A pharmaceutical plant moves powder between stations in steel bins of 1,600 litres. It needs a floor-mounted cleanroom robot arm, with the tool that holds the bin, to lift, carry and set down bins with nobody in the room. Bins travel part-filled, at 1 m/s² at most.

The bin is given: 1,250 mm square, 256 kg, on castors. Four posts on its roof, on a rectangle of 920 by 770 mm, carry 12 mm thick eyes 1.97 m above the floor. Each eye has a keyhole, 52 mm wide below and 24 mm above. The load's centre lies 0.8 m under the eyes. Other tools on site fit a 250 mm face with a 125 mm recess, ten M12 threads and two dowels on a 200 mm circle. Supply is 400 V three-phase and compressed air; the cabinet stands apart.

The maker builds heavy machinery in cast iron, 150 robots a year, at a middle price. It can't grind gear teeth, and its foundry pours no solid iron 200 mm thick.

| Target | Value |
|---|---|
| Load at tool face, tool included | 600 kg |
| Powder per trip | at least 190 kg |
| Reach, base's turning axis to tool face, bin on floor | at least 2.5 m |
| Castors lifted off floor | at least 1.0 m |
| Turn about base | at least ±150° |
| Joint speed, empty / fully loaded | at least 70 / 25°/s |
| Sideways tip of bin, for seconds | 30° |
| Bin off its place, sideways | up to 8 mm |
| Floor space | at most 2.1 × 2.1 m |
| Mass without bin | at most 4.5 t |
| Air or power lost | bin and arm stay up |
| Loaded runaway about base | stopped without the drives |
| Outside | wipeable, free of oil and grease |

---

## What the bin asks of the arm

With a tool axis 283 mm above the eyes, a standing bin puts the wrist 2.25 m above the floor. The load's centre then hangs 1.1 m under that axis and 775 mm ahead of the wrist's centre. The load weighs 600 × 9.81 = 5.9 kN, so the wrist alone sees 5.9 × 0.775 = 4.6 kN·m. Tipping the bin by 30° asks 5.9 × 1.1 × sin 30° = 3.2 kN·m of the last axis.

## Layout

| Choice | Alternative | Why it loses |
|---|---|---|
| Six axes | Four, with rods that keep the tool level | It can't tip the bin |
| Elbow driven from the shoulder by crank and rear link | Elbow drive on the arm | The shoulder would carry the payload at 2.82 m: 16.6 kN·m, against 12.5 rated |
| Forearm of 1,100 mm | 1,500 mm | It adds 5.9 × 0.4 = 2.4 kN·m at the elbow, which has 0.9 to spare |
| Pedestal of 900 mm | Base on the floor | The castors would rise only about 0.3 m |
| Wrist motors behind the elbow | Motors at the wrist | Their power cables would have to cross the roll axis, which turns ±360° |

The shoulder lies 400 mm out and 920 mm above the base's foot. The lower arm is 1,050 mm long, and the forearm's axis runs 250 mm above the elbow. With the link, the shoulder carries the payload only at the elbow's own offset: 5.9 × 1.05 × sin 61° = 5.4 kN·m. The crank takes the rest, 5.9 × 1.90 = 11.2 kN·m, less what two counterweights give back.

A spring balancer behind the turret helps the shoulder. At full lean it pulls 16 kN on a lever of 196 mm, or 3.1 kN·m.

## Torque, axis by axis

The needs of shoulder, elbow, roll and bend are estimates with the arm's own weight, bin level.

| Axis | Needed, kN·m | Rated / peak, kN·m | Motor | Overall ratio |
|---|---|---|---|---|
| Slew | 3.1 | 8.6 / 20 | 7.5 kW | 226 |
| Shoulder | 11.4 | 12.5 / 20 | 9.4 kW | 279 |
| Elbow | 11.6 | 12.5 / 20 | 9.4 kW | 279 |
| Roll | 4.8 | 5.0 / 9.0 | 5.4 kW | 258 |
| Bend | 4.8 | 5.0 / 9.0 | 5.4 kW | 256 |
| Twist | 3.2, tipped | 4.0 / 7.2 | 5.4 kW | 210 |

The slew figure is about 10,000 kg·m² at 1 m/s² and 3.2 m. At the elbow, 11,600 / (279 × 0.75) = 55 N·m at the motor, which is rated 60. The slew reducer's bearings take 44 kN·m of tilt against an estimated 36.

The payload alone loads the rear link with 11.2 / 0.66 = 17 kN when square to the crank, and about twice that at the linkage's limit of 60°. Its pivots have 60 mm pins and preloaded taper roller bearings. The elbow has an 80 mm pin.

## Two drives through one hollow wrist

Bend and twist run forward through two shafts, one inside the other. Mitre gears turn each drive outward to a spur pair on its own side of the wrist fork. A second mitre pair takes the twist on to its reducer. Shims set the mitres, and splines let the whole wrist slide onto its shafts.

## Holding a bin that can't be dropped

A clamp would need force all the time. Pins through the keyholes need none. Two fixed pins face the front posts and two sliding ones the rear posts. Each has a 20 mm neck between a 32 mm head and a 58 mm collar, both wider than the 24 mm slot, so no pin can be drawn from a hanging bin. Springs push the sliding pins out; air only draws them back. If two pins carry bin and powder, 470 × 9.81 / 2 = 2.3 kN acts 98 mm ahead of a sliding pin's front bush and bends its 30 mm shank with about 86 MPa; 304 yields at about 200.

## A stop for 10 kJ

At 82°/s (1.43 rad/s) the loaded arm at full reach holds ½ × 10,000 × 1.43² = 10.2 kJ. A solid stop that gives 5 mm would see 2 MN. Instead, a blade on the base crushes a stainless tube, 42.4 × 3.6 × 90 mm, under the turret. Over 62 mm the mean force need only be 165 kN. A drive still pushing at its peak would add 20 × 0.062 / 0.334 = 3.7 kJ: the cabinet must cut it before the blow, or tube, blade and housing must grow. The tube is then renewed by taking out four M8 screws.

Shoulder and elbow have padded steel stops and urethane buffers. Whether these hold the drives' 20 kN·m has yet to be worked out; a full-speed runaway would spend them.

## Leads across turning joints

The main harness lies in one loose turn on the base's floor and rises along the slew axis. The tool's cable and air hose pass through a still tube inside the wrist shafts. Looped round the 250 mm flange, they would wind up π × 0.25 = 0.8 m for each turn of the twist. A bought slip ring and air union round the fork's neck avoids that, so the outer loop crosses the bend axis only.

Leads could chafe on two sharp edges, and a chafed motor lead could short 400 V to the frame. So the iron edge of the base's cable way is rounded to 2 mm by hand, the mouth of the outlet bend to 1 mm, and both are polished. The model draws them square, like the other edges that are broken by hand.

## Pieces and how they are made

At 150 a year, patterns and core boxes pay for themselves, but dies don't.

| Pieces | Material | Process, and what it asks |
|---|---|---|
| Base, turret, bells, arms, crank, link, elbow and wrist housings | Ductile iron | Sand cast; 1.2° draft, usually 3 mm of stock on machined faces |
| Wrist covers | Aluminium A356 | Sand cast |
| Counterweights | Mild steel S235 | Flame-cut from 200 mm plate, too thick for the foundry |
| Gears | 16MnCr5 | Spur gears hobbed, mitres milled; case-hardened; fast pairs barrel-polished instead of ground |
| Pivot pins, wrist shafts | 42CrMo4 | Turned, seats ground |
| Bearing cartridges | Steel C45 | Turned |
| Stop blade, housing, caps | 42CrMo4 | Milled, hardened and tempered |
| Pedestal frame | Mild steel S235 | Cut and welded, robot's seats milled afterwards |
| Cladding | Stainless 304 | Laser-cut and folded |
| Fork | Stainless 304 | Tube and plate, welded; lock seats and rail ends machined afterwards |

Motors with brakes, reducers, bearings, seals, cylinders, valve and swivel are bought.

## Assembly and service

1. Weld and clad the pedestal; bolt down the base with its floor cover, then fit the connector panel with the harness plugged in.
2. Fit slew reducer, turret and slew motor.
3. Fit shoulder reducer, lower arm, shoulder motor, crank, elbow reducer, elbow motor and balancer.
4. Pin on elbow housing and rear link; add the counterweights.
5. Fit long shafts, roll reducer and forearm, then the bench-built wrist.
6. Add wrist motors, the rest of the harness, covers, oil and grease, then fork and swivel.

The slew pinion and its bearing come out with the motor. Jack screws through the balancer's grease ports take the springs' load off its pins.

## Check against the brief

| Target | Verdict |
|---|---|
| 600 kg | Missed until the supplier confirms 12.5 kN·m for the arm reducers and 5.1 for the bend reducer, below; then met with the bin level only if the arm's parts, once weighed, bear out the torques estimated above |
| Powder | Missed until the same reducers are confirmed; then met if the fork weighs its estimated 130 kg: 600 − 256 − 130 = 214 kg |
| Reach | Met: 2.79 m |
| Lift | Met: 1.20 m, lower arm upright and forearm 18° up |
| Turn | Met: ±165° |
| Speed | Met: 80°/s empty on the slowest axes; 32°/s loaded, at 40 % |
| Tip 30° | Met for seconds: the twist stays within its rating; roll may see 5.6 kN·m from the load and the elbow about 12.6, both over rated but under peak |
| Bin off place | Met: 10 mm round each head; the castors let the bin centre itself |
| Floor space | Met: 1.86 m square over screw heads |
| Mass | Met by estimate: 4.03 t; to be weighed |
| Air or power lost | Met: pin heads and collars hold the bin, motor brakes the arm, with 12,600 / 279 = 45 N·m of 80 at the elbow and 5,600 / 258 = 22 of 36 at the roll |
| Runaway | To be tested, once the drive's own push is settled, above: crush one tube of each batch |
| Clean outside | Missed as drawn: core holes of 80 × 155 and 78 mm and the harness's two openings leave the lower arm open to powder, and the outer leads wear braid; covers, seals round the harness and smooth sleeves must be added. Then to be tested: gear cases are sealed, the cladding polished |
| Other tools' face | Met: 250 mm, recess 125 H7, ten M12 and two dowels on 200 mm |
| Supply | Met: 400 V motors; air for the locks only |
| Middle price | Not costed; to be priced before release |

Weak spots I accept or still have to settle:

- The arm reducers are asked for 12.5 kN·m in a case 400 mm across and 130 mm long. Units of that size are commonly nearer 9.7, so the supplier must confirm the rating before we order. If he can't, 9.7 falls short of the 11.4 and 11.6 needed, and both axes must get a larger reducer before release; its seats in turret, motor bells, lower arm and crank, its mass and its price then have to be worked out. The model doesn't have these larger reducers. By the same measure the bend reducer, 295 × 112 mm, gives 9.7 × (295² × 112) / (400² × 130) = 4.5 kN·m, not 5.1, and needs 4.8: he must confirm it too, or wrist fork and bend housing must take a larger one.
- Roll and bend have only 4 % in hand with the bin level. Raising it at 1 m/s² adds about 10 %, which takes them, the shoulder and the elbow over their ratings for moments, though well under peak.
- After a full-speed runaway of shoulder or elbow, the arm must be inspected and the shoulder's buffers renewed.
- The arm can swing a hung bin into its own pedestal. With the lower arm 48° forward, the forearm 36° down and the wrist left as it was, the bin tips by 33° and a castor strikes the cladding. The stops allow this, since the empty arm needs the range, so the controller must keep a hung bin out of the space that pedestal and floor take up.
- Iron may shrink where the base's drum meets its rear box, and in the lower arm's hub. I'll section the first castings there.

design.py (build123d, millimetres) builds the pieces and their assembly, and ends with product, the parts list, where each made piece names the folder of its shop programs. Its other words: bodies: what moves as one, the first standing still; joins: how the copies of a body hold; joints: a tree, each at 0 in the pose drawn; stops: copies that meet at the end of a range; loops: pins that close a linkage; couples: gears, screws, belts and cables; springs: their two ends; order: each copy with the way it comes from, and how far; show: about six seconds of the product at work; stands: false if it is held, hung or bolted down; mounted: what a wall, door or bench holds; yearly: how many are made in a year; spec: the ratings, loads, sizes and flows of such a product; drives: what moves each axis; tools: tool points with their payload; harnesses: wires and cables with their ends, holds and runs, cut to length; tolerances: datums, sizes and fits that matter, by piece. Part 1 of 6:

FILE: design.py
"""Six-axis, link-driven cleanroom robot for 600 kg, on its clad pedestal, with a fork that carries a powder bin."""

import math
from bisect import bisect
from collections import defaultdict, namedtuple
from contextlib import contextmanager
from functools import cache
from itertools import accumulate

from build123d import *


# ---------------------------------------------------------------- axes
PEDESTAL_H, PEDESTAL_FOOT, PEDESTAL_TOP, SKIRT_H = 900, 1850, 960, 35
FOOT_SINK = 3  # the base stands on four seats that are milled into the welded pedestal
SHOULDER = (400, 920)  # from the middle of the base's foot
ARM_L, CRANK_L = 1050, 660
ELBOW_RISE, FOREARM_L, FLANGE_L = 250, 1100, 350
RANGES = dict(slew=(-165, 165), shoulder=(-55, 61), elbow=(-113, 18), roll=(-360, 360), bend=(-115, 115), twist=(-360, 360))
# The elbow's angle counts from the level. The controller keeps its sum with the shoulder's between -53 and +60, so that the linkage never folds.
SLEW, LEAN, TILT, FORK_YAW = -36, 9.5, -3, 35

# ---------------------------------------------------------------- shop sizes
DRAFT, STOCK, LEAD = 1.2, 3, 0.5  # castings' draft and machining stock; lead-in of turned edges
# The cut edges of castings and counterweights are broken 0.3 to 0.5 by hand before they are painted, and drawn square
PLAY, SLIP, TIGHT, SEAT = 0.04, 0.1, 0.06, 0.015  # off a small and a large pilot, on a pressed hub's seat, and on a pressed pin
JOURNAL, HOUSED = 0.01, 0.02  # a ball bearing has C3 clearance; its inner ring is tight (k5), and its outer ring slides in its bore (G7)
PILOT, CUP_GRIP = 0.08, 0.04  # on a milled bore that takes the pilot of a reducer or motor; off a ground one that takes a taper bearing's cup (N7)
ZERO_PIN, ZERO_DEPTH = 8, 12  # each axis is mastered by a gauge that enters a reamed hole in both its links: the shoulder at -30, the others at 0
STOP_DOWEL, STOP_SCREWS, PAD_T = 16, 20, 12  # the crank's stop has a hardened dowel between its screws, and a bonded urethane pad
Buffer = namedtuple("Buffer", "d h stud")  # urethane on a steel plate
LINKAGE_BUFFER, SHOULDER_BUFFER, BUFFER_STUD = Buffer(70, 55, 10), Buffer(70, 70, 12), 16
# Cap screws are class 12.9; screws and studs are set in sealing thread-lock, and gear cases' joints in flange sealant
PITCH = {3: 0.5, 4: 0.7, 5: 0.8, 6: 1, 8: 1.25, 10: 1.5, 12: 1.75, 16: 2, 20: 2.5}
CLEAR = {3: 3.4, 4: 4.5, 5: 5.5, 6: 6.6, 8: 9, 10: 11, 12: 13.5, 16: 17.5, 20: 22}
SINK = {5: 10, 6: 11, 8: 15, 10: 18, 12: 20, 16: 26}
DRILL_POINT = {"tap": 140, "ream": 118}  # blind holes are reamed in a jig, after a twist drill
CAP_HEAD = {3: (5.5, 2.5), 4: (7, 3), 5: (8.5, 4), 6: (10, 5), 8: (13, 6), 10: (16, 8), 12: (18, 10), 16: (24, 14), 20: (30, 17)}  # ISO 4762

# ---------------------------------------------------------------- drives
# A reducer's output face is its z = 0; flange: its two faces below that; bolts: count, circle, thread.
Reducer = namedtuple("Reducer", "length spigot carrier body rim flange case_bolts out_bolts")
SLEW_RV = Reducer(150, 315, 440, 475, 530, (40, 70), (24, 502, 12), (16, 390, 16))
ARM_RV = Reducer(130, 180, 310, 350, 400, (95, 120), (24, 375, 12), (12, 250, 16))
ARM_RV_FIXING, FIXING_GRIP = (12, ARM_RV.case_bolts[1]), 14  # its own sunk M10, between the M12 that it shares with the motor bell
ROLL_RV = Reducer(115, 120, 310, 350, 420, (80, 105), (16, 386, 12), (12, 154, 16))
BEND_RV = Reducer(112, 100, 220, 252, 295, (78, 102), (16, 274, 10), (8, 160, 16))
TWIST_RV = Reducer(100, 100, 208, 240, 284, (60, 84), (16, 262, 10), (18, 156, 12))
Motor = namedtuple("Motor", "square flange stack brake encoder cap pilot circle bolt shaft shaft_l end_screw")
BIG_MOTOR = Motor(180, 18, 185, 240, 280, 110, 114.3, 200, 12, 35, 55, 10)
ARM_MOTOR = BIG_MOTOR._replace(stack=225, brake=280, encoder=320)
WRIST_MOTOR = Motor(130, 12, 185, 225, 255, 84, 110, 145, 8, 22, 40, 6)
MOTOR_RECESS = 5.6  # a pilot of 4, and an O-ring of 2 squeezed by a fifth
Gear = namedtuple("Gear", "module teeth")
SLEW_PINION, SLEW_WHEEL = Gear(2.5, 20), Gear(2.5, 116)
ROLL_PINION, ROLL_WHEEL = Gear(2, 18), Gear(2, 108)
BEND_PINION, BEND_WHEEL = Gear(2, 36), Gear(2, 90)  # the pinion passes the twist wheel as its motor is drawn out
TWIST_PINION, TWIST_WHEEL = Gear(2, 42), Gear(2, 84)
SIDE_PINION, SIDE_WHEEL = Gear(2.5, 80), Gear(2.5, 112)
SMALL_MITRE, LARGE_MITRE = Gear(4, 18), Gear(4, 27)
GEAR_SPLINE, TWIST_SPLINE, BEND_SPLINE = Gear(0.8, 29), Gear(1, 26), Gear(1, 46)  # involute splines, hobbed and broached; under 35 MPa at peak torque
BACKLASH, MITRE_BACKLASH = 0.1, 0.2
SLEW_CENTRES = SLEW_WHEEL.module * (SLEW_PINION.teeth + SLEW_WHEEL.teeth) / 2
WRIST_CENTRES = ROLL_WHEEL.module * (ROLL_PINION.teeth + ROLL_WHEEL.teeth) / 2
CROSS = SIDE_WHEEL.module * (SIDE_PINION.teeth + SIDE_WHEEL.teeth) / 2  # the cross shafts lie this far behind axis 5
Key = namedtuple("Key", "w h length sunk")  # DIN 6885; the low form backs up a press fit on a hollow shaft
BIG_KEY, MOTOR_KEY, WIDE_KEY, LOW_KEY = Key(10, 8, 40, 5), Key(6, 6, 25, 3.5), Key(14, 6, 28, 4), Key(6, 4, 25, 2.2)
# A linkage pivot: pin, bearing's outside and width, cap's sleeve, flange and bolt circle, the pin's screws and their offset, and the inner seals' outside.
Pivot = namedtuple("Pivot", "pin bearing width sleeve cap circle screw offset seal")
LINK_PIVOT, ELBOW_PIVOT = Pivot(60, 110, 23.75, 75, 140, 116, 10, 16, 95), Pivot(80, 140, 28.25, 100, 170, 144, 12, 23, 125)
NARROW_EYE, WIDE_EYE, EYE_GAP, CHEEK, SEAL_ROOM, CAP_T = 40, 120, 5, 40, 11, 16  # eyes by their half width
Circlip = namedtuple("Circlip", "seat t groove width free")  # DIN 471 on a shaft, DIN 472 in a bore; free: the diameter of its other edge
CIRCLIPS = {"Circlip": Circlip(65, 2.5, 62, 2.65, 74), "Circlip 40": Circlip(40, 1.75, 37.5, 1.85, 46), "Circlip 25": Circlip(25, 1.2, 23.9, 1.3, 30), "Circlip 37": Circlip(37, 1.5, 39, 1.6, 32)}
SHIM = 1  # a pack made up at fitting: under each cap to preload the taper bearings, and behind each mitre to set its mesh


# ---------------------------------------------------------------- places and machined features
AXES = {"X": Vector(1, 0, 0), "Y": Vector(0, 1, 0), "Z": Vector(0, 0, 1)}
LOW, HIGH = (Align.CENTER, Align.CENTER, Align.MIN), (Align.CENTER, Align.CENTER, Align.MAX)
MIDDLE = [(0, 0)]
# up: the way the face looks; level: its coordinate; at: places in the two other coordinates; stock: metal above the face.
Cut = namedtuple("Cut", "kind up level at d depth stock cored lead through", defaults=(0, 0, 0, 0, False))


def sign(up):
    return 1 if up[0] == "+" else -1


def on(up, level, at=(0, 0), spin=0):
    """The place on a face, with z out of it."""
    point = list(at)
    point.insert("XYZ".index(up[1]), level)
    return Plane(point, AXES["Y" if up[1] == "X" else "X"], AXES[up[1]] * sign(up)).location * Rot(0, 0, spin)


def ring(count, circle, about=(0, 0), start=0.5):
    turns = [2 * math.pi * (k + start) / count for k in range(count)]
    return [(about[0] + circle / 2 * math.cos(t), about[1] + circle / 2 * math.sin(t)) for t in turns]


def four(x, y):
    return [(x, y), (-x, y), (-x, -y), (x, -y)]


def faced(up, level, at, d, cored=0, stock=STOCK):
    return Cut("bore", up, level, at, d, 0, stock, cored)


def bored(up, level, at, d, depth, cored=0, lead=1):
    return Cut("bore", up, level, at, d, depth, 0, cored, lead)


def milled(up, level, corners, cutter, stock=STOCK):
    """A flat between two opposite corners, which keep the cutter's radius."""
    return Cut("flat", up, level, corners, cutter, 0, stock)


def sunk(up, level, at, d, stock):
    """Spot faces and counterbores, down to level."""
    return Cut("sink", up, level, at, d, 0, stock)


def drilled(up, level, at, d, depth):
    return Cut("drill", up, level, at, d, depth, through=True)


def tapped(up, level, at, d, depth, through=False):
    return Cut("tap", up, level, at, d, depth, through=through)


def reamed(up, level, at, d, depth, through=False):
    return Cut("ream", up, level, at, d, depth, through=through)


def stop_cuts(name, up, level, at, turn=0, depth=24, through=False):
    """The threads and the dowel's hole under a stop block."""
    return {f"{name}_threads": tapped(up, level, ring(2, 2 * STOP_SCREWS, at, 0.5 + turn / 180), 12, depth, through), f"{name}_dowel": reamed(up, level, [at], STOP_DOWEL, 20)}


def port_cuts(name, up, level, at, wall, stock=4):
    """Grease ports through a wall, spot-faced for their plugs' seals."""
    return {f"{name}_port_seats": sunk(up, level, at, 18, stock), f"{name}_grease_ports": tapped(up, level, at, 10, wall, through=True)}


def key_seat(key, shaft, middle):
    return milled("+X", shaft / 2 - key.sunk, [(-key.w / 2, middle - key.length / 2), (key.w / 2, middle + key.length / 2)], min(key.w, 12), key.sunk)


def both_sides(**cuts):
    """Cuts on the +Y side, and their mirror images."""
    return {f"{side}_{name}": cut._replace(up=up, level=sign(up) * cut.level) for side, up in (("far", "+Y"), ("near", "-Y")) for name, cut in cuts.items()}


def pilot_hole(cut):
    """Diameter and full depth of the drill that goes before a tap or reamer."""
    if cut.kind == "tap":
        return round(cut.d - PITCH[cut.d] + 0.01, 1), cut.depth + (0 if cut.through else 2 * PITCH[cut.d])
    return cut.d - 0.3, cut.depth


def cutter(cut):
    """What a cut takes away at one place."""
    top, r = cut.stock + 0.2, cut.d / 2
    with BuildPart() as room:
        if cut.kind == "flat":
            w, h = (abs(b - a) for a, b in zip(*cut.at))
            with BuildSketch():
                if min(w, h) > cut.d + 0.01:
                    RectangleRounded(w, h, r)
                else:
                    SlotOverall(max(w, h), cut.d, rotation=90 * (h > w))
            extrude(amount=top)
        else:
            bottom = -cut.depth - 0.2 * cut.through
            side = [(r + cut.lead, top), (r + cut.lead, 0), (r, -cut.lead)] if cut.lead else [(r, top)]
            end = [(0, bottom)]
            if cut.kind in ("tap", "ream") and not cut.through:
                d, deep = pilot_hole(cut)
                point = d / 2 / math.tan(math.radians(DRILL_POINT[cut.kind] / 2))
                end = [(d / 2, bottom)] * (deep > cut.depth) + [(d / 2, -deep), (0, -deep - point)]
            with BuildSketch(Plane.XZ):
                Polygon((0, top), *side, (r, bottom), *end, align=None)
            revolve(axis=Axis.Z)
    return room.part


def machining(cuts):
    """All that the cuts take away."""
    rooms = []
    for cut in cuts.values():
        shape = cutter(cut)
        places = [[(a + b) / 2 for a, b in zip(*cut.at)]] if cut.kind == "flat" else cut.at
        rooms += [on(cut.up, cut.level, p) * shape for p in places]
    return rooms


def threads(cuts):
    return [{"male": False, "d": c.d, "pitch": PITCH[c.d], "from": list(on(c.up, c.level, p).position), "to": list(on(c.up, c.level - sign(c.up) * c.depth, p).position)}
            for c in cuts.values() if c.kind == "tap" for p in c.at]


# ---------------------------------------------------------------- cast forms
def outline(corners):
    """A face from corners (x, y, radius)."""
    with BuildSketch() as sketch:
        with BuildLine():
            FilletPolyline(*[c[:2] for c in corners], radius=[c[2] for c in corners], close=True)
        make_face()
    return sketch.face()


def oblong(x0, y0, x1, y1, r):
    return outline([(x0, y0, r), (x1, y0, r), (x1, y1, r), (x0, y1, r)])


def disc(at, r):
    return Face(Wire.make_circle(r, Plane((*at, 0))))


def pear(r0, back, r1):
    """A circle at the origin and a smaller one behind it, joined by their tangents."""
    s = (r0 - r1) / back
    c = math.sqrt(1 - s * s)
    a, b = (-r0 * s, r0 * c), (-back - r1 * s, r1 * c)
    with BuildSketch() as sketch:
        with BuildLine():
            ThreePointArc((a[0], -a[1]), (r0, 0), a)
            Line(a, b)
            ThreePointArc(b, (-back - r1, 0), (b[0], -b[1]))
            Line((b[0], -b[1]), (a[0], -a[1]))
        make_face()
    return sketch.face()


def slab(face, low, high, edge=0, pull="Y", parting=0):
    """An outline drawn out along the pull from low to high, with draft from the parting and rounded edges."""
    plane, way = (Plane.XZ.offset(-parting), AXES["Y"]) if pull == "Y" else (Plane.XY.offset(parting), AXES["Z"])
    halves = []
    for reach in (high - parting, low - parting):
        if reach:
            start = plane * face
            start = start if start.normal_at().dot(way * reach) > 0 else -start
            half = Solid.extrude_taper(start, way * reach, DRAFT)
            end = max(half.faces(), key=lambda f: f.center().dot(way * reach))
            halves.append(half.fillet(edge, end.edges()) if edge else half)
    return halves[0].fuse(*halves[1:]) if len(halves) > 1 else halves[0]


def prism(face, low, high):
    """An outline in XZ drawn straight along Y."""
    return Solid.extrude(Plane.XZ.offset(-low) * face, (0, high - low, 0))


def spun(profile, up="+Z", at=(0, 0)):
    """A solid of revolution from (radius, level) or (radius, level, corner radius), closed to its axis at both ends."""
    with BuildPart() as solid:
        with BuildSketch(Plane.XZ) as half:
            Polygon((0, profile[0][1]), *[p[:2] for p in profile], (0, profile[-1][1]), align=None)
            for p in profile:
                if len(p) > 2:
                    fillet(half.vertices().sort_by_distance((*p[:2], 0))[0], p[2])
        revolve(axis=Axis.Z)
    return on(up, 0, at, 37) * solid.part


def section(z, x0, x1, y0, y1, fullness):
    """A full-cornered oval across an upright link; both halves lean in from the parting at y = 0."""
    x, half, edges = (x0 + x1) / 2, (x1 - x0) / 2, []
    for wide in (y1, y0):
        lean = math.tan(math.radians(2 * DRAFT)) * abs(wide)
        turns = [k * math.pi / 400 for k in range(401)]
        rise = [math.sin(t) ** (2 / fullness) if 0 < k < 400 else 0 for k, t in enumerate(turns)]
        fine = [Vector(x + (half - lean * r) * math.copysign(abs(math.cos(t)) ** (2 / fullness), math.cos(t)), wide * r, z) for t, r in zip(turns, rise)]
        run = [0, *accumulate((b - a).length for a, b in zip(fine, fine[1:]))]
        spots = [(bisect(run, s := run[-1] * k / 16) - 1, s) for k in range(1, 16)]
        points = [fine[0], *(fine[i] + (fine[i + 1] - fine[i]) * ((s - run[i]) / (run[i + 1] - run[i])) for i, s in spots), fine[-1]]
        ways = [Vector(-lean, way * wide, 0).normalized() * (run[-1] / 16) for way in (1, -1)]
        edges.append(Edge.make_spline(points, ways, parameters=list(range(17)), scale=False))
    return Wire(edges)


def lofted(rows, count=16):
    """A smooth body through rows (z, x0, x1, y0, y1, fullness), lofted at even steps on curves that never overshoot them."""
    rates = [[(v - u) / (b[0] - a[0]) for u, v in zip(a, b)] for a, b in zip(rows, rows[1:])]
    slopes = [rates[0], *([2 * p * q / (p + q) if p * q > 0 else 0 for p, q in zip(a, b)] for a, b in zip(rates, rates[1:])), rates[-1]]
    wires = []
    for i in range(count):
        z = rows[0][0] + (rows[-1][0] - rows[0][0]) * i / (count - 1)
        k = min(bisect([r[0] for r in rows], z), len(rows) - 1) - 1
        h = rows[k + 1][0] - rows[k][0]
        t = (z - rows[k][0]) / h
        wires.append(section(*((1 + 2 * t) * (1 - t) ** 2 * a + t * (1 - t) ** 2 * h * p + t * t * (3 - 2 * t) * b + t * t * (t - 1) * h * q
                               for a, b, p, q in zip(rows[k], rows[k + 1], slopes[k], slopes[k + 1]))))
    return Solid.make_loft(wires)


def casting(skin, cores, cuts):
    with BuildPart() as piece:
        add(skin)
        for core in cores:
            add(core, mode=Mode.SUBTRACT)
        if cuts:
            add(machining(cuts), mode=Mode.SUBTRACT)
    return piece.part


# ---------------------------------------------------------------- base
FOOT, FOOT_T, BASE_H, BASE_PARTING, DECK = 800, 30, 290, 15, 300  # DECK: the slew reducer's output face
SLEW_SEAT = DECK - SLEW_RV.flange[1]
BOX_FACE, BOX_W, BOX_H = -404, 300, 215
FOOT_PADS, FOOT_BOLTS, FOOT_DOWELS, FOOT_EYES = four(280, 280), four(355, 225) + four(225, 355), [(345, 345), (-345, -345)], four(295, 295)
PLATE_SCREWS = [(y, z) for y in (-132, -45, 45, 132) for z in (31, 197)]
# At SLEW_STOP either way a blade on the base meets the turret's buffer, a crush tube for 11 kJ: a runaway at full speed, load and reach. The tube is then renewed
SLEW_STOP, STOP_R, BLADE_SEAT, BLADE_RIM = 166, 334, 211, 231  # the floor and the rim of the pocket that holds the blade's foot
BLADE_FOOT, BLADE_SCREWS = (-90, -36, 90, 18), [(-70, -9), (70, -9)]  # from the blade's middle: along its way, and outward
BLADE_POCKET = [(-STOP_R - BLADE_FOOT[3], BLADE_FOOT[0]), (-STOP_R - BLADE_FOOT[1], BLADE_FOOT[2])]
FLOOR_COVER_Z, FLOOR_SCREWS = 6, four(274, 60) + four(60, 274)
SLEW_ZERO, MARK_PAD = (-197, 197), -65  # MARK_PAD: the bearing of a low pad on the drum
BASE_DRUM = [(308, BASE_PARTING), (288, BASE_H + STOCK)]
BASE_ROOM = [(258, -50), (262, BASE_PARTING), (272, 60), (266, 165), (234, 195), (234, SLEW_SEAT + STOCK), (266, SLEW_SEAT + STOCK), (265, BASE_H + STOCK), (262, 340)]
BASE_CUTS = dict(
    **{f"pad_{k + 1}": milled("-Z", 0, [(x - 150, y - 150), (x + 150, y + 150)], 63) for k, (x, y) in enumerate(FOOT_PADS)},
    dowel_holes=reamed("-Z", 0, FOOT_DOWELS, 16, 32, through=True),
    rim=faced("+Z", BASE_H, MIDDLE, 590, 524),
    flange_room=bored("+Z", BASE_H, MIDDLE, SLEW_RV.rim + 8, BASE_H - SLEW_SEAT - STOCK, 530),
    reducer_seat=faced("+Z", SLEW_SEAT, MIDDLE, SLEW_RV.rim + 6, 468),
    reducer_pilot=bored("+Z", SLEW_SEAT, MIDDLE, SLEW_RV.body + PILOT, 42, 468),
    reducer_threads=tapped("+Z", SLEW_SEAT, ring(*SLEW_RV.case_bolts[:2]), 12, 24),
    bolt_seats=sunk("+Z", FOOT_T, FOOT_BOLTS + FOOT_EYES, 44, 3),
    bolt_holes=drilled("+Z", FOOT_T, FOOT_BOLTS, CLEAR[20], FOOT_T),
    eye_threads=tapped("+Z", FOOT_T, FOOT_EYES, 20, FOOT_T, through=True),
    blade_pocket=milled("+Z", BLADE_SEAT, BLADE_POCKET, 20, BLADE_RIM - BLADE_SEAT),
    blade_threads=tapped("+Z", BLADE_SEAT, [(-STOP_R - out, along) for along, out in BLADE_SCREWS], 16, 26, through=True),
    floor_threads=tapped("-Z", FLOOR_COVER_Z, FLOOR_SCREWS, 6, 12),
    zero_hole=reamed("+Z", BASE_H, [SLEW_ZERO], ZERO_PIN, ZERO_DEPTH),
    box_face=milled("+Z", 10, [(BOX_FACE - 63, -225), (BOX_FACE, 225)], 63, BOX_H - 10),
    plate_threads=tapped("-X", BOX_FACE, PLATE_SCREWS, 6, 14),
)


@cache
def base_skin():
    with BuildPart() as skin:
        add(slab(oblong(-FOOT / 2, -FOOT / 2, FOOT / 2, FOOT / 2, 70), FLOOR_COVER_Z, FOOT_T + 2, 5, "Z", BASE_PARTING))
        add([slab(oblong(x - 108, y - 108, x + 108, y + 108, 60), -STOCK, BASE_PARTING, 0, "Z", BASE_PARTING) for x, y in FOOT_PADS])
        add(spun([(370, BASE_PARTING), (370, FOOT_T), (307, FOOT_T + 4, 36), BASE_DRUM[1]]))
        add(slab(oblong(BOX_FACE - 25, -BOX_W / 2, -200, BOX_W / 2, 16), BASE_PARTING, BOX_H, 8, "Z", BASE_PARTING))
        (x0, y0), (x1, y1) = BLADE_POCKET
        add(slab(oblong(x0 - 18, y0 - 30, -255, y1 + 30, 16), BOX_H - 1, BLADE_RIM, 3, "Z", BOX_H - 1))
        add(slab(oblong(x0 + STOCK, y0 + STOCK, x1 - STOCK, y1 - STOCK, 10), BOX_H + 0.5, BLADE_RIM + 1, 3, "Z", BLADE_RIM + 1), mode=Mode.SUBTRACT)
        add(Rot(0, 0, MARK_PAD) * slab(oblong(280, -36, 310, 36, 3), 190, 280, 0, "Z", 190) & spun([(295, 180), (293, 285)]))
    return skin.part


@cache
def base_cores():
    with BuildPart() as core:
        add(spun(BASE_ROOM))
        add(slab(oblong(BOX_FACE - 80, -175, BOX_FACE - 1.5, 175, 12), BASE_PARTING, BOX_H + 25, 0, "Z", BASE_PARTING))
        with BuildSketch(Plane.YZ.offset(BOX_FACE - 20)):
            with Locations((0, 115)):
                RectangleRounded(BOX_W - 64, 140, 16)
        extrude(amount=210)
    return [core.part]


def make_base():
    return casting(base_skin(), base_cores(), BASE_CUTS)


# ---------------------------------------------------------------- turret
CHEEK_IN, CHEEK_OUT, ARM_FACE = 254, 300, 215  # ARM_FACE: both arm reducers' output faces
CHEEK_SEAT = ARM_FACE + ARM_RV.flange[0]
DECK_TOP, DOME_TOP, SLEW_MOTOR_FACE, SHELF = 342, 366, 415, 722
ANCHOR_FROM_SHOULDER, BALANCER_SLOPE, BALANCER_CRANK, BALANCER_Y, LUG_FACE, KEEPER_Y = 920, 30, 205, -165, -140, -115
ANCHOR = (SHOULDER[0] - ANCHOR_FROM_SHOULDER * math.cos(math.radians(BALANCER_SLOPE)), SHOULDER[1] - ANCHOR_FROM_SHOULDER * math.sin(math.radians(BALANCER_SLOPE)))
TURRET_SIDE = [(-250, 292, 24), (-250, 428, 30), (-182, 478, 90), (-76, 670, 400), (62, 892, 90), (88, 985, 36), (330, 1010, 30), (566, 860, 30),
               (568, 676, 30), (438, 614, 40), (418, 546, 60), (321, 447, 90), (311, 292, 24)]
TURRET_RIB = [(-112, 572, 18), (-52, 676, 24), (228, 738, 60), (350, 760, 20), (372, 668, 40), (250, 566, 50), (186, 560, 18), (170, 614, 16), (52, 614, 200), (-46, 590, 100)]
TURRET_GAP = [(-300, 424, 12), (-216, 424, 8), (-216, DECK_TOP, 8), (270, DECK_TOP, 8), (282, 465, 60), (382, 568, 40), (406, 645, 50), (494, 690, 8),
              (494, SHELF, 6), (690, SHELF, 20), (690, 1200, 20), (20, 1200, 20), (-300, 560, 20)]  # between the cheeks
TURRET_TAIL = [(-230, 306, 14), (-356, 306, 14), (-366, 238, 16), (-492, 238, 24), (-492, 396, 50), (-420, 462, 16), (-376, 462, 16), (-340, 414, 24), (-230, 414, 14)]
TAIL_ROOM = [(-458, 272, 16), (-394, 272, 16), (-382, 340, 16), (-262, 340, 12), (-262, 382, 12), (-400, 402, 30), (-458, 380, 16)]
UPPER_COVER = [(-14, 702, 10), (124, 902, 14), (160, 894, 14), (218, 756, 10)]
UPPER_WINDOW = [(38, 738, 10), (138, 880, 12), (184, 772, 10)]
UPPER_SCREWS = [(12, 720), (72, 808), (138, 886), (175, 830), (202, 764), (108, 742)]
LOWER_COVER = [(-127, 436, 10), (-127, 520, 30), (-46, 570, 160), (60, 594, 200), (153, 594, 12), (127, 436, 10)]
LOWER_WINDOW = [(-103, 460, 12), (-103, 506, 14), (-38, 547, 130), (62, 570, 160), (125, 570, 12), (106, 460, 12)]
LOWER_SCREWS = [(-115, 448), (-114, 512), (10, 570), (139, 582), (117, 448), (0, 448)]
CABLE_HOLE, CABLE_HOLE_D = (242, 642), 96
CHEEK_CLAMP, CLAMP_SCREWS = (215, 520), 22
CHEEK_CLAMP_SCREWS = [(CHEEK_CLAMP[0] + d, CHEEK_CLAMP[1]) for d in (-CLAMP_SCREWS, CLAMP_SCREWS)]
LIFT_PADS, LIFT_PAD_Z = (-164, 189), 372
ARM_STOP_SCREWS, FRONT_BUFFERS, FRONT_STOP_Z = [(104, 926), (160, 926)], [(548, y) for y in (-90, 0, 90)], SHELF - 3  # the shoulder meets its pad at -57 and its buffers at +62.5
CRANK_BUFFER, CRANK_BUFFER_Z = (-495, 0), 432  # the crank's tail meets this buffer when the elbow passes +19
TAIL_LEDGE = [(-476, 372, 8), (-436, CRANK_BUFFER_Z + STOCK, 8), (-533, CRANK_BUFFER_Z + STOCK, 8), (-533, 404, 8)]
CHEEK_ZERO, PINION_BOSS = (165, 975), 352
DECK_BOLTS = [p for p in ring(*SLEW_RV.out_bolts[:2]) if p[0] < 180]  # the slew pinion takes the place of two
SLEW_MOTOR = (SLEW_CENTRES, 0)
# The slew buffer's housing is let into the turret's underside, whose shoulders bear the blow; BUFFER_X: the crush tube's axis
BUFFER_X, HOUSING_SEAT, HOUSING_L, HOUSING_R, HOUSING_SCREWS = 330, DECK + 10, 184, (297, 372), [(x, y) for x in (-76, 76) for y in (-32.5, 24)]
HOUSING_BOSS = [(280, DECK - 6, 8), (HOUSING_R[1], DECK - 6, 8), (HOUSING_R[1], 340, 12), (312, 376, 8), (280, 376, 8)]
TURRET_CUTS = dict(
    underside=milled("-Z", DECK, [(-290, -365), (400, 365)], 63, 8),
    carrier_pilot=bored("-Z", DECK, MIDDLE, SLEW_RV.spigot + PILOT, 7, 308),
    housing_seat=milled("-Z", HOUSING_SEAT, [(270, -HOUSING_L / 2), (HOUSING_R[1] + 12, HOUSING_L / 2)], 20, HOUSING_SEAT - DECK),
    housing_threads=tapped("-Z", HOUSING_SEAT, [(BUFFER_X + out, along) for along, out in HOUSING_SCREWS], 8, 21),
    motor_face=milled("+Z", SLEW_MOTOR_FACE, [(10, -165), (SLEW_CENTRES + 97, 165)], 63),
    motor_pilot=bored("+Z", SLEW_MOTOR_FACE, [SLEW_MOTOR], BIG_MOTOR.pilot + PILOT, MOTOR_RECESS, 78),
    bearing_seat=bored("+Z", SLEW_MOTOR_FACE - MOTOR_RECESS, [SLEW_MOTOR], 85 + HOUSED, 55 - MOTOR_RECESS, 78),
    dome=milled("+Z", DOME_TOP, [(-186, -84), (75, 84)], 20),
    tube_bore=bored("+Z", DOME_TOP, MIDDLE, 100, 26, 92),
    tube_threads=tapped("+Z", DOME_TOP, ring(4, 124), 6, 14),
    mast_threads=tapped("+Z", DOME_TOP, [(-128, -20), (-128, 20)], 8, 15),
    grease_ports=tapped("+Z", DOME_TOP, [(-70, -60), (-70, 60)], 10, DOME_TOP - DECK_TOP, through=True),
    bolt_seats=sunk("+Z", DECK + 40, DECK_BOLTS, 28, 12),
    bolt_holes=drilled("+Z", DECK + 40, DECK_BOLTS, CLEAR[16], 40),
    motor_threads=tapped("+Z", SLEW_MOTOR_FACE, ring(4, BIG_MOTOR.circle, SLEW_MOTOR), 12, 25),
    zero_hole=reamed("-Z", DECK, [SLEW_ZERO], ZERO_PIN, DECK_TOP - DECK + 6, through=True),
    **both_sides(
        seat=faced("+Y", CHEEK_SEAT, [SHOULDER], 424, 342),
        pilot=bored("+Y", CHEEK_SEAT, [SHOULDER], ARM_RV.body + PILOT, 60, 342),
        threads=tapped("+Y", CHEEK_SEAT, ring(*ARM_RV.case_bolts[:2], SHOULDER), 12, 26),
        fixing_threads=tapped("+Y", CHEEK_SEAT, ring(*ARM_RV_FIXING, SHOULDER, 0), 10, 23),
        cover_threads=tapped("+Y", CHEEK_OUT, UPPER_SCREWS + LOWER_SCREWS, 6, 13),
        clamp_seats=sunk("+Y", CHEEK_OUT - 7, CHEEK_CLAMP_SCREWS, SINK[6], 7),
        clamp_holes=drilled("+Y", CHEEK_OUT - 7, CHEEK_CLAMP_SCREWS, CLEAR[6], CHEEK_OUT - 7 - CHEEK_IN),
        lifting_threads=tapped("+Y", CHEEK_OUT + 8, [(x + d, LIFT_PAD_Z) for x in LIFT_PADS for d in (-29, 29)], 16, 28),
        zero_hole=reamed("+Y", CHEEK_OUT, [CHEEK_ZERO], ZERO_PIN, CHEEK_OUT - CHEEK_IN, through=True),
    ),
    lug_face=faced("-Y", LUG_FACE, [ANCHOR], 92),
    anchor_bore=bored("-Y", LUG_FACE, [ANCHOR], 30, 50),
    keeper_thread=tapped("+Z", ANCHOR[1] + 43, [(ANCHOR[0], KEEPER_Y)], 8, 29, through=True),
    stop_holes=reamed("-Y", -CHEEK_OUT, ARM_STOP_SCREWS, 16, CHEEK_OUT - CHEEK_IN, through=True),  # the shanks fit, and bear the blow in shear
    stop_seat=milled("+Z", FRONT_STOP_Z, [(480, -150), (600, 150)], 20, 6),
    buffer_threads=tapped("+Z", FRONT_STOP_Z, FRONT_BUFFERS, SHOULDER_BUFFER.stud, BUFFER_STUD + 2),
    crank_buffer_seat=milled("+Z", CRANK_BUFFER_Z, [(-550, -60), (-456, 60)], 20),
    crank_buffer_thread=tapped("+Z", CRANK_BUFFER_Z, [CRANK_BUFFER], SHOULDER_BUFFER.stud, BUFFER_STUD + 2),
)


@cache
def turret_skin():
    with BuildPart() as skin:
        add(slab(outline(TURRET_SIDE), -CHEEK_OUT, CHEEK_OUT, 14))
        add(slab(outline(TURRET_RIB), -CHEEK_OUT - 8, CHEEK_OUT + 8, 7))
        add(slab(disc(SHOULDER, 213), -CHEEK_SEAT - STOCK, CHEEK_SEAT + STOCK, 6))
        add([slab(oblong(x - 62, LIFT_PAD_Z - 40, x + 62, LIFT_PAD_Z + 40, 18), -CHEEK_OUT - 8, CHEEK_OUT + 8, 5) for x in LIFT_PADS])
        add(slab(outline(TURRET_TAIL), LUG_FACE + 4, -LUG_FACE - 4, 10))
        add(slab(disc(ANCHOR, 44), LUG_FACE - STOCK, -LUG_FACE, 5))
        add(slab(outline(HOUSING_BOSS), -HOUSING_L / 2 - 32, HOUSING_L / 2 + 32, 5))
        add(slab(outline([(530, 664, 8), (586, 690, 8), (586, SHELF + 20, 8), (530, SHELF + 20, 8)]), -132, 132, 5))  # the ledge under the shoulder's buffers
        add(slab(outline(TAIL_LEDGE), -42, 42, 5))
    return skin.part


@cache
def turret_cores():
    reach = CHEEK_OUT + 50
    with BuildPart() as gap:
        add(slab(outline(TURRET_GAP), -CHEEK_IN, CHEEK_IN))
        add(spun([(178, DECK), (176, DOME_TOP + STOCK, 8)]), mode=Mode.SUBTRACT)
        with BuildSketch(Plane.XY.offset(DECK)):
            with Locations(SLEW_MOTOR):
                RectangleRounded(184, 184, 20)
        extrude(amount=SLEW_MOTOR_FACE + STOCK - DECK, mode=Mode.SUBTRACT)
        for opening in (disc(SHOULDER, 173), disc(CABLE_HOLE, CABLE_HOLE_D / 2), outline(UPPER_WINDOW), outline(LOWER_WINDOW)):
            add([slab(opening, CHEEK_IN - 2, reach, parting=CHEEK_IN - 2), slab(opening, -reach, 2 - CHEEK_IN, parting=2 - CHEEK_IN)])
        # the slew gears' case under the deck, with a boss for the pinion's bearing
        add(spun([(154, DECK - 20), (154, DECK_TOP, 4), (46, DECK_TOP), (46, DOME_TOP + 10)]))
        add(spun([(32, DECK - 20), (32, 324), (72, 324, 8), (72, 376, 8), (55, 376, 6), (55, PINION_BOSS, 2), (39, PINION_BOSS), (39, SLEW_MOTOR_FACE + 10)], at=SLEW_MOTOR))
        add(slab(oblong(-180, DECK - 70, 225, DECK - 3, 8), -180, 180))
    return [gap.part, slab(outline(TAIL_ROOM), LUG_FACE + 34, 200), slab(disc(ANCHOR, 23), LUG_FACE + 48, 200)]


def make_turret():
    return casting(turret_skin(), turret_cores(), TURRET_CUTS)


# ---------------------------------------------------------------- motor bell; z = 0 lies on the reducer's flange
BELL_H, BELL_DISH, BELL_FLOOR, BELL_PARTING = 45, 286, 35, 12
BELL_CUTS = dict(
    joint_face=faced("-Z", 0, MIDDLE, 410, 340),
    pilot=bored("-Z", 0, MIDDLE, ARM_RV.body + PILOT, 11, 340),
    rim=faced("+Z", BELL_H, MIDDLE, 410, 280),
    motor_face=faced("+Z", BELL_FLOOR, MIDDLE, 256, 62),
    motor_pilot=bored("+Z", BELL_FLOOR, MIDDLE, BIG_MOTOR.pilot + PILOT, 5, 62),
    seal_seat=bored("+Z", BELL_FLOOR - 5, MIDDLE, 72, 11, 62),
    motor_threads=tapped("+Z", BELL_FLOOR, ring(4, BIG_MOTOR.circle), 12, 23, through=True),
    grease_ports=tapped("+Z", BELL_FLOOR, ring(2, 224, start=0), 10, 23, through=True),
    bolt_seats=sunk("+Z", BELL_H - 7, ring(*ARM_RV.case_bolts[:2]), SINK[12], 7),
    bolt_holes=drilled("+Z", BELL_H - 7, ring(*ARM_RV.case_bolts[:2]), CLEAR[12], BELL_H - 7),
)


@cache
def bell_skin():
    r = ARM_RV.rim / 2
    with BuildPart() as skin:
        add(spun([(r + 1.6, -STOCK), (r + 2, BELL_PARTING), (r + 1, BELL_H + STOCK)]))
        add(spun([(172, -STOCK), (171, BELL_PARTING, 3)]), mode=Mode.SUBTRACT)
        add(spun([(31, 11), (32, BELL_FLOOR + STOCK), (BELL_DISH / 2 - 10, BELL_FLOOR + STOCK, 6), (BELL_DISH / 2 + 3, BELL_H + STOCK)]), mode=Mode.SUBTRACT)
    return skin.part


def make_motor_bell():
    return casting(bell_skin(), [], BELL_CUTS)


# ---------------------------------------------------------------- linkage pivots
def eye_cuts(name, pivot, at, half, rim):
    """Seats for two taper roller bearings, back to back, and their seals; from the rim, a grease way leads to each. A wide eye has inner seals too."""
    depth, cored, out = SEAL_ROOM + pivot.width, eye_core(pivot) - 4, "+Z" if rim > 0 else "-Z"
    cuts = {f"{name}_face": faced("+Y", half, [at], pivot.bearing + 80, cored), f"{name}_seat": bored("+Y", half, [at], pivot.bearing - CUP_GRIP, depth, cored)}
    if half == WIDE_EYE:
        cuts[f"{name}_seal_bore"] = bored("+Y", half - depth, [at], pivot.seal, SEAL_ROOM, cored)
    ways = [(at[0], side * (half - SEAL_ROOM - 2)) for side in (1, -1)]
    return {**both_sides(**cuts), f"{name}_grease_ways": drilled(out, at[1] + rim, ways, 5, abs(rim) - pivot.bearing / 2 + 0.5), f"{name}_grease_threads": tapped(out, at[1] + rim, ways, 6, 10)}


def eye_core(pivot):
    return pivot.seal - 7


def fork_cuts(name, pivot, at, half, face):
    """Bores and threads for the two caps."""
    level = half + EYE_GAP + CHEEK
    return both_sides(**{f"{name}_face": faced("+Y", level, [at], face, pivot.sleeve - 10),
                         f"{name}_bore": bored("+Y", level, [at], pivot.sleeve, CHEEK + 2, pivot.sleeve - 10),
                         f"{name}_threads": tapped("+Y", level, ring(6, pivot.circle, at), 8, 16)})


def pin_core(at, d, half):
    """A round core across a link, with a tapered print at each end."""
    return spun([(d / 2 - 2, -half - 45), (d / 2, -half), (d / 2, half), (d / 2 - 2, half + 45)], "+Y", at)


# ---------------------------------------------------------------- lower arm; the shoulder at its origin, the elbow up z
HUB_R, HUB_FAR, HEAD_R, ARM_WALL = 168, 145, 105, 26
ARM_ROWS = [(-10, -140, 150, -180, 132, 6), (100, -218, 192, -185, 140, 7), (195, -250, 212, -185, 142, 7), (340, -216, 229, -182, 142, 7), (490, -180, 225, -162, 136, 7),
            (630, -138, 210, -134, 124, 7), (780, -110, 182, -118, 116, 6), (930, -104, 130, -113, 113, 6), (1040, -92, 86, -107, 107, 6)]
ARM_ROOM = [(20, -112, 116, -150, 104, 5), *[(z, x0 + ARM_WALL + 3, x1 - ARM_WALL, y0 + ARM_WALL, y1 - ARM_WALL, 6) for z, x0, x1, y0, y1, n in ARM_ROWS[1:-2]],
            (930, -80, 102, -76, 76, 5), (1025, -70, 66, -46, 46, 5)]
LINK_WAY, LINK_WAY_HALF = [(-236, 90), (-198, 400)], 70  # the floor of a hollow in the arm's back, which the rear link enters while the linkage's buffers yield
ARM_SLOT, ARM_HOLE = (-8, 325, 72, 480, 38), ((-9, 737), 39)
ARM_EAR = (-BALANCER_CRANK * math.cos(math.radians(BALANCER_SLOPE)), -BALANCER_CRANK * math.sin(math.radians(BALANCER_SLOPE)))
DOG_FACE, DOG_SCREWS, DOG_DOWELS = -190, [(-78, 240), (-8, 240), (62, 240)], [(-43, 240), (27, 240)]
CRANK_STOP, CRANK_STOP_FACE, CRANK_STOP_TURN = (-104, 430), 142, -42  # the crank meets this stop's pad when the two angles add up to -55
ARM_ZERO = tuple(Vector(CHEEK_ZERO[0] - SHOULDER[0], CHEEK_ZERO[1] - SHOULDER[1]).rotate(Axis.Z, -30))[:2]
HUB_CLAMP, HEAD_CLAMP = (-104, 108, 20), (-30, 56, 880)  # the harness clamps' seats inside
ARM_CUTS = dict(
    hub_face=faced("-Y", -ARM_FACE, MIDDLE, 2 * HUB_R + 4, 170),
    carrier_pilot=bored("-Y", -ARM_FACE, MIDDLE, ARM_RV.spigot + PILOT, 7, 170),
    carrier_threads=tapped("-Y", -ARM_FACE, ring(*ARM_RV.out_bolts[:2]), 16, 31),
    dog_seat=milled("-Y", DOG_FACE, [(-180, 205), (165, 275)], 63),
    dog_threads=tapped("-Y", DOG_FACE, DOG_SCREWS, 16, 34, through=True),
    dog_dowel=reamed("-Y", DOG_FACE, DOG_DOWELS, STOP_DOWEL, 20),
    zero_hole=reamed("-Y", -186, [ARM_ZERO], ZERO_PIN, ZERO_DEPTH + 6),
    ear_face=sunk("-Y", LUG_FACE, [ARM_EAR], 72, STOCK),
    ear_bore=bored("-Y", LUG_FACE, [ARM_EAR], 30, 50),
    keeper_thread=tapped("-X", ARM_EAR[0] - 38, [(KEEPER_Y, ARM_EAR[1])], 8, 24, through=True),
    journal_face=faced("+Y", HUB_FAR, MIDDLE, 2 * HUB_R + 4, 50),
    journal_pilot=bored("+Y", HUB_FAR, MIDDLE, 60, 10, 50),
    journal_threads=tapped("+Y", HUB_FAR, ring(6, 90), 10, 21),
    **eye_cuts("head", ELBOW_PIVOT, (0, ARM_L), WIDE_EYE, HEAD_R - 2),
    stop_seat=sunk("+Y", CRANK_STOP_FACE, [CRANK_STOP], 92, STOCK),
    **stop_cuts("stop", "+Y", CRANK_STOP_FACE, CRANK_STOP, CRANK_STOP_TURN, 23),
    hub_clamp_holes=drilled("+Y", HUB_FAR, [(HUB_CLAMP[0], HUB_CLAMP[2] + d) for d in (-CLAMP_SCREWS, CLAMP_SCREWS)], CLEAR[6], HUB_FAR - HUB_CLAMP[1]),
    head_clamp_seats=sunk("+Y", HEAD_CLAMP[1] + 37, [(HEAD_CLAMP[0] + d, HEAD_CLAMP[2]) for d in (-CLAMP_SCREWS, CLAMP_SCREWS)], SINK[6], 24),
    head_clamp_holes=drilled("+Y", HEAD_CLAMP[1] + 37, [(HEAD_CLAMP[0] + d, HEAD_CLAMP[2]) for d in (-CLAMP_SCREWS, CLAMP_SCREWS)], CLEAR[6], 37),
)


@cache
def arm_skin():
    x, z = ARM_EAR
    with BuildPart() as skin:
        add(lofted(ARM_ROWS))
        add(slab(disc((0, 0), HUB_R), -ARM_FACE - STOCK, HUB_FAR + STOCK, 6))
        add(spun([(HEAD_R - 2.6, -WIDE_EYE - STOCK, 6), (HEAD_R, 0), (HEAD_R - 2.6, WIDE_EYE + STOCK, 6)], "+Y", (0, ARM_L)))
        add(slab(oblong(-128, 212, 92, 268, 20), DOG_FACE - STOCK, 0, 3))
        add(slab(disc(CRANK_STOP, 46), 0, CRANK_STOP_FACE + STOCK, 3))
        add(slab(disc(ARM_EAR, 39), LUG_FACE - STOCK, 16, 4))
        add(slab(outline([(x + 12, z - 24, 8), (x + 72, z + 8, 8), (x + 44, z + 58, 8), (x - 14, z + 22, 8)]), LUG_FACE + 3, 10, 3))
    return skin.part


def link_way(wall=0):
    """The hollow for the rear link with its core's print, or that grown by the wall behind it."""
    corners = [(x + wall, z, 20) for x, z in LINK_WAY] + [(-300, z, 20) for _, z in LINK_WAY[::-1]]
    return slab(outline(corners), -LINK_WAY_HALF - wall, LINK_WAY_HALF + wall, 12)


@cache
def arm_cores():
    with BuildPart() as core:
        add(lofted(ARM_ROOM))
        add(link_way(ARM_WALL), mode=Mode.SUBTRACT)
        add(spun([(84, -ARM_FACE - 50), (86, -ARM_FACE - STOCK), (86, -170), (136, -170, 10), (136, HUB_CLAMP[1] + 9, 6), (26, HUB_CLAMP[1] + 9), (26, HUB_FAR + STOCK), (24, HUB_FAR + 45)], "+Y"))
        for x, y, z in (HUB_CLAMP, HEAD_CLAMP):
            w, h = (19, 36) if z < HUB_R else (36, 19)
            add(prism(oblong(x - w, z - h, x + w, z + h, 8), y, 130), mode=Mode.SUBTRACT)
        add(pin_core((0, ARM_L), eye_core(ELBOW_PIVOT), WIDE_EYE + STOCK))
        add(slab(oblong(*ARM_SLOT), -230, 190))
        add(slab(disc(*ARM_HOLE), -170, 0))
        # the harness enters behind the hub and leaves behind the head
        add(slab(oblong(-270, -28, -126, 66, 24), -14, 112, 10))
        add(slab(oblong(-160, 950, -40, 1075, 24), -58, 58, 10))
    return [core.part, slab(disc(ARM_EAR, 22.5), LUG_FACE + 48, 70), link_way()]


def make_lower_arm():
    return casting(arm_skin(), arm_cores(), ARM_CUTS)


# ---------------------------------------------------------------- crank; the shoulder at its origin, the link's pin down -x
CRANK_IN, CRANK_WEB, CRANK_OUT, CRANK_PIN = 162, 150, 208, (-CRANK_L, 0)
TAIL_FACE = NARROW_EYE + EYE_GAP + CHEEK
CRANK_SIDE = [(0, 150, 20), (-210, 152, 500), (-430, 120, 900), (-665, 94, 20), (-665, -62, 20), (-370, -26, 600), (-170, -62, 300), (0, -150, 20)]

CRANK_TAIL = [(-660, 84, 14), (-762, 98, 30), (-792, 132, 30), (-890, 194, 40), (-950, 200, 40), (-1085, 125, 30), (-1092, -28, 30), (-1038, -86, 30), (-965, -106, 30),
              (-845, -8, 30), (-770, -32, 60), (-660, -84, 14)]
CRANK_SLOT = [(-520, -140, 12), (-880, -140, 12), (-880, 10, 5), (-972, -60, 20), (-1020, -48, 20), (-1052, -12, 20), (-1050, 80, 8), (-1150, 80, 12), (-1150, 250, 12), (-520, 250, 12)]
WEIGHT_SIDE = [(-1100, 134, 34), (-952, 216, 50), (-885, 210, 60), (-774, 138, 40), (-757, 80, 34), (-834, -16, 200), (-961, -122, 34), (-1046, -100, 60), (-1108, -34, 40)]
WEIGHT_BOLTS, WEIGHT_EYE, WEIGHT_T, WEIGHT_GRIP, WEIGHT_EDGE = [(-948, 130), (-859, 62)], (-1044, 97), 200, 145, 12
CRANK_CUTS = dict(
    hub_face=faced("+Y", ARM_FACE, MIDDLE, 2 * HUB_R + 4, 160),
    carrier_pilot=bored("+Y", ARM_FACE, MIDDLE, ARM_RV.spigot + PILOT, 7, 160),
    carrier_threads=tapped("+Y", ARM_FACE, ring(*ARM_RV.out_bolts[:2]), 16, 31),
    zero_hole=reamed("+Y", CRANK_OUT, [(CHEEK_ZERO[0] - SHOULDER[0], CHEEK_ZERO[1] - SHOULDER[1])], ZERO_PIN, ZERO_DEPTH),
    bearing_seat=bored("-Y", CRANK_IN, MIDDLE, 180 + HOUSED, 31, 160),
    **fork_cuts("pin", LINK_PIVOT, CRANK_PIN, NARROW_EYE, 146),
    **both_sides(weight_seat=milled("+Y", TAIL_FACE, [(-1165, -150), (-761, 245)], 63), weight_threads=tapped("+Y", TAIL_FACE, WEIGHT_BOLTS, 20, CHEEK, through=True)),
)


@cache
def crank_skin():
    with BuildPart() as skin:
        add(slab(outline(CRANK_SIDE), -30, CRANK_OUT, 14))
        add(slab(disc((0, 0), HUB_R), -30, ARM_FACE + STOCK, 6))
        add(slab(disc(CRANK_PIN, 98), -TAIL_FACE - STOCK, CRANK_OUT + 4, 10))
        add(slab(outline(CRANK_TAIL), -TAIL_FACE + 2, TAIL_FACE - 2, 10))
        add(slab(outline([(-1060, 110, 24), (-930, 176, 24), (-800, 90, 24), (-975, -70, 24), (-1065, -20, 24)]), -TAIL_FACE - STOCK, TAIL_FACE + STOCK))
    return skin.part


@cache
def crank_cores():
    with BuildPart() as core:
        # the crank passes beside the lower arm, and only its pin's boss reaches across
        add(slab(oblong(CRANK_PIN[0] - 20, -210, 210, 210, 20), -60, CRANK_WEB))
        add(slab(disc((0, 0), HUB_R + 8), 0, CRANK_IN, 5))
        add(slab(disc(CRANK_PIN, 98), -TAIL_FACE, CRANK_OUT), mode=Mode.SUBTRACT)
        add(slab(outline(CRANK_SLOT), -NARROW_EYE - EYE_GAP, NARROW_EYE + EYE_GAP))
        add(spun([(31, -TAIL_FACE - 45), (33, -TAIL_FACE - STOCK), (33, TAIL_FACE + STOCK), (77, TAIL_FACE + STOCK, 3), (76, CRANK_OUT + 4), (74, CRANK_OUT + 50)], "+Y", CRANK_PIN))
        add(spun([(83, CRANK_IN - 10), (80, ARM_FACE + 45)], "+Y"))
    return [core.part]


def make_crank():
    return casting(crank_skin(), crank_cores(), CRANK_CUTS)


def weight_cuts(hand):
    bolts = [(x, hand * z) for x, z in WEIGHT_BOLTS]
    return dict(bolt_wells=bored("+Z", WEIGHT_T, bolts, 74, WEIGHT_T - WEIGHT_GRIP), bolt_holes=drilled("+Z", WEIGHT_GRIP, bolts, CLEAR[20], WEIGHT_GRIP),
                lifting_thread=tapped("+Z", WEIGHT_T, [(WEIGHT_EYE[0], hand * WEIGHT_EYE[1])], 16, 28))


def weight_outline(hand):
    return outline([(x, hand * z, r) for x, z, r in WEIGHT_SIDE])


def counterweight(hand):
    # flame-cut plate, since the foundry pours no iron this thick
    with BuildPart() as weight:
        extrude(weight_outline(hand), WEIGHT_T, dir=(0, 0, 1))
        fillet(weight.faces().sort_by(Axis.Z)[-1].edges(), WEIGHT_EDGE)
        add(machining(weight_cuts(hand)), mode=Mode.SUBTRACT)
    return weight.part


def make_near_counterweight():
    return counterweight(1)


def make_far_counterweight():
    return mirror(counterweight(1), Plane.XZ)


# ---------------------------------------------------------------- rear link; the crank's pin at its origin
LINK_ROWS = [(30, -64, 66, -28, 28, 5), (130, -54, 54, -27, 27, 5), (250, -42, 42, -26, 26, 5), (470, -32, 38, -26, 26, 5), (690, -37, 47, -27, 27, 5),
             (800, -45, 61, -42, 42, 5), (910, -56, 74, -72, 72, 5), (1030, -62, 68, -100, 100, 5)]
LINK_ROOM = [(720, -16, 26, -11, 11, 3), (800, -29, 45, -26, 26, 4), (910, -40, 57, -55, 55, 4), (1030, -38, 40, -66, 66, 4)]
LINK_EYE_R = 84
LINK_CUTS = dict(**eye_cuts("top", LINK_PIVOT, (0, ARM_L), WIDE_EYE, LINK_EYE_R - 2), **eye_cuts("foot", LINK_PIVOT, (0, 0), NARROW_EYE, -LINK_EYE_R),
                 lifting_thread=tapped("-Y", -26, [(0, 360)], 12, 22))


@cache
def link_skin():
    with BuildPart() as skin:
        add(lofted(LINK_ROWS))
        add([slab(disc((0, z), LINK_EYE_R), -half - STOCK, half + STOCK, 8) for z, half in ((0, NARROW_EYE), (ARM_L, WIDE_EYE))])
    return skin.part


@cache
def link_cores():
    return [lofted(LINK_ROOM, 8).fuse(pin_core((0, ARM_L), eye_core(LINK_PIVOT), WIDE_EYE + STOCK)), pin_core((0, 0), eye_core(LINK_PIVOT), NARROW_EYE + STOCK)]


def make_rear_link():
    return casting(link_skin(), link_cores(), LINK_CUTS)


# ---------------------------------------------------------------- elbow housing; the elbow at its origin, the forearm along x
FOREARM_AXIS, GEARBOX_R, GEARBOX_BACK, GEARBOX_FLOOR, GEARBOX_FRONT = (0, ELBOW_RISE), 216, 75, 95, 175
ROLL_FACE = GEARBOX_FRONT + ROLL_RV.flange[1]
ELBOW_IN = WIDE_EYE + EYE_GAP
ELBOW_OUT = ELBOW_IN + CHEEK
ELBOW_SIDE = [(-690, 88, 20), (-451, 150, 600), (-221, 162, 120), (-109, 114, 140), (19, 106, 80), (100, 162, 16), (168, 162, 16), (168, 60, 30), (92, -30, 30),
              (-60, -62, 20), (-147, -2, 120), (-402, -10, 600), (-690, -72, 20)]
TAIL_WINDOW, TAIL_SCREWS = (-430, 52, -350, 100, 22), [(-442, 76), (-338, 76), (-402, 136)]
GUARD_FACE, GUARD_BOSSES = 200, [(-235, 120), (-140, 84)]
WRIST_MOTORS = dict(roll=(0, ELBOW_RISE + WRIST_CENTRES), bend=(WRIST_CENTRES, ELBOW_RISE), twist=(-WRIST_CENTRES, ELBOW_RISE))
TAIL_CLAMP, GUIDE_SCREWS, ROLL_BOSS = (-290, ELBOW_IN, 100), (4, 64), 118
TWIST_BEARING_X, TWIST_WHEEL_X = 80, 92  # this bearing locates both long shafts; the guide flange holds it against a shoulder
BUFFERS, TAIL_FLOOR = [(-328, -40), (-328, 40)], 10  # they meet the lower arm's back when the two angles add up to +61
TOP_PAD, TOP_SCREWS = ELBOW_RISE + GEARBOX_R, [(100, 0), (140, 0)]
OIL_FILLER, OIL_DRAIN, DRAIN_SEAT = (100, 365), (125, 0), 60  # the drain lies at the gearbox's lowest point, its plug sunk clear of the lower arm
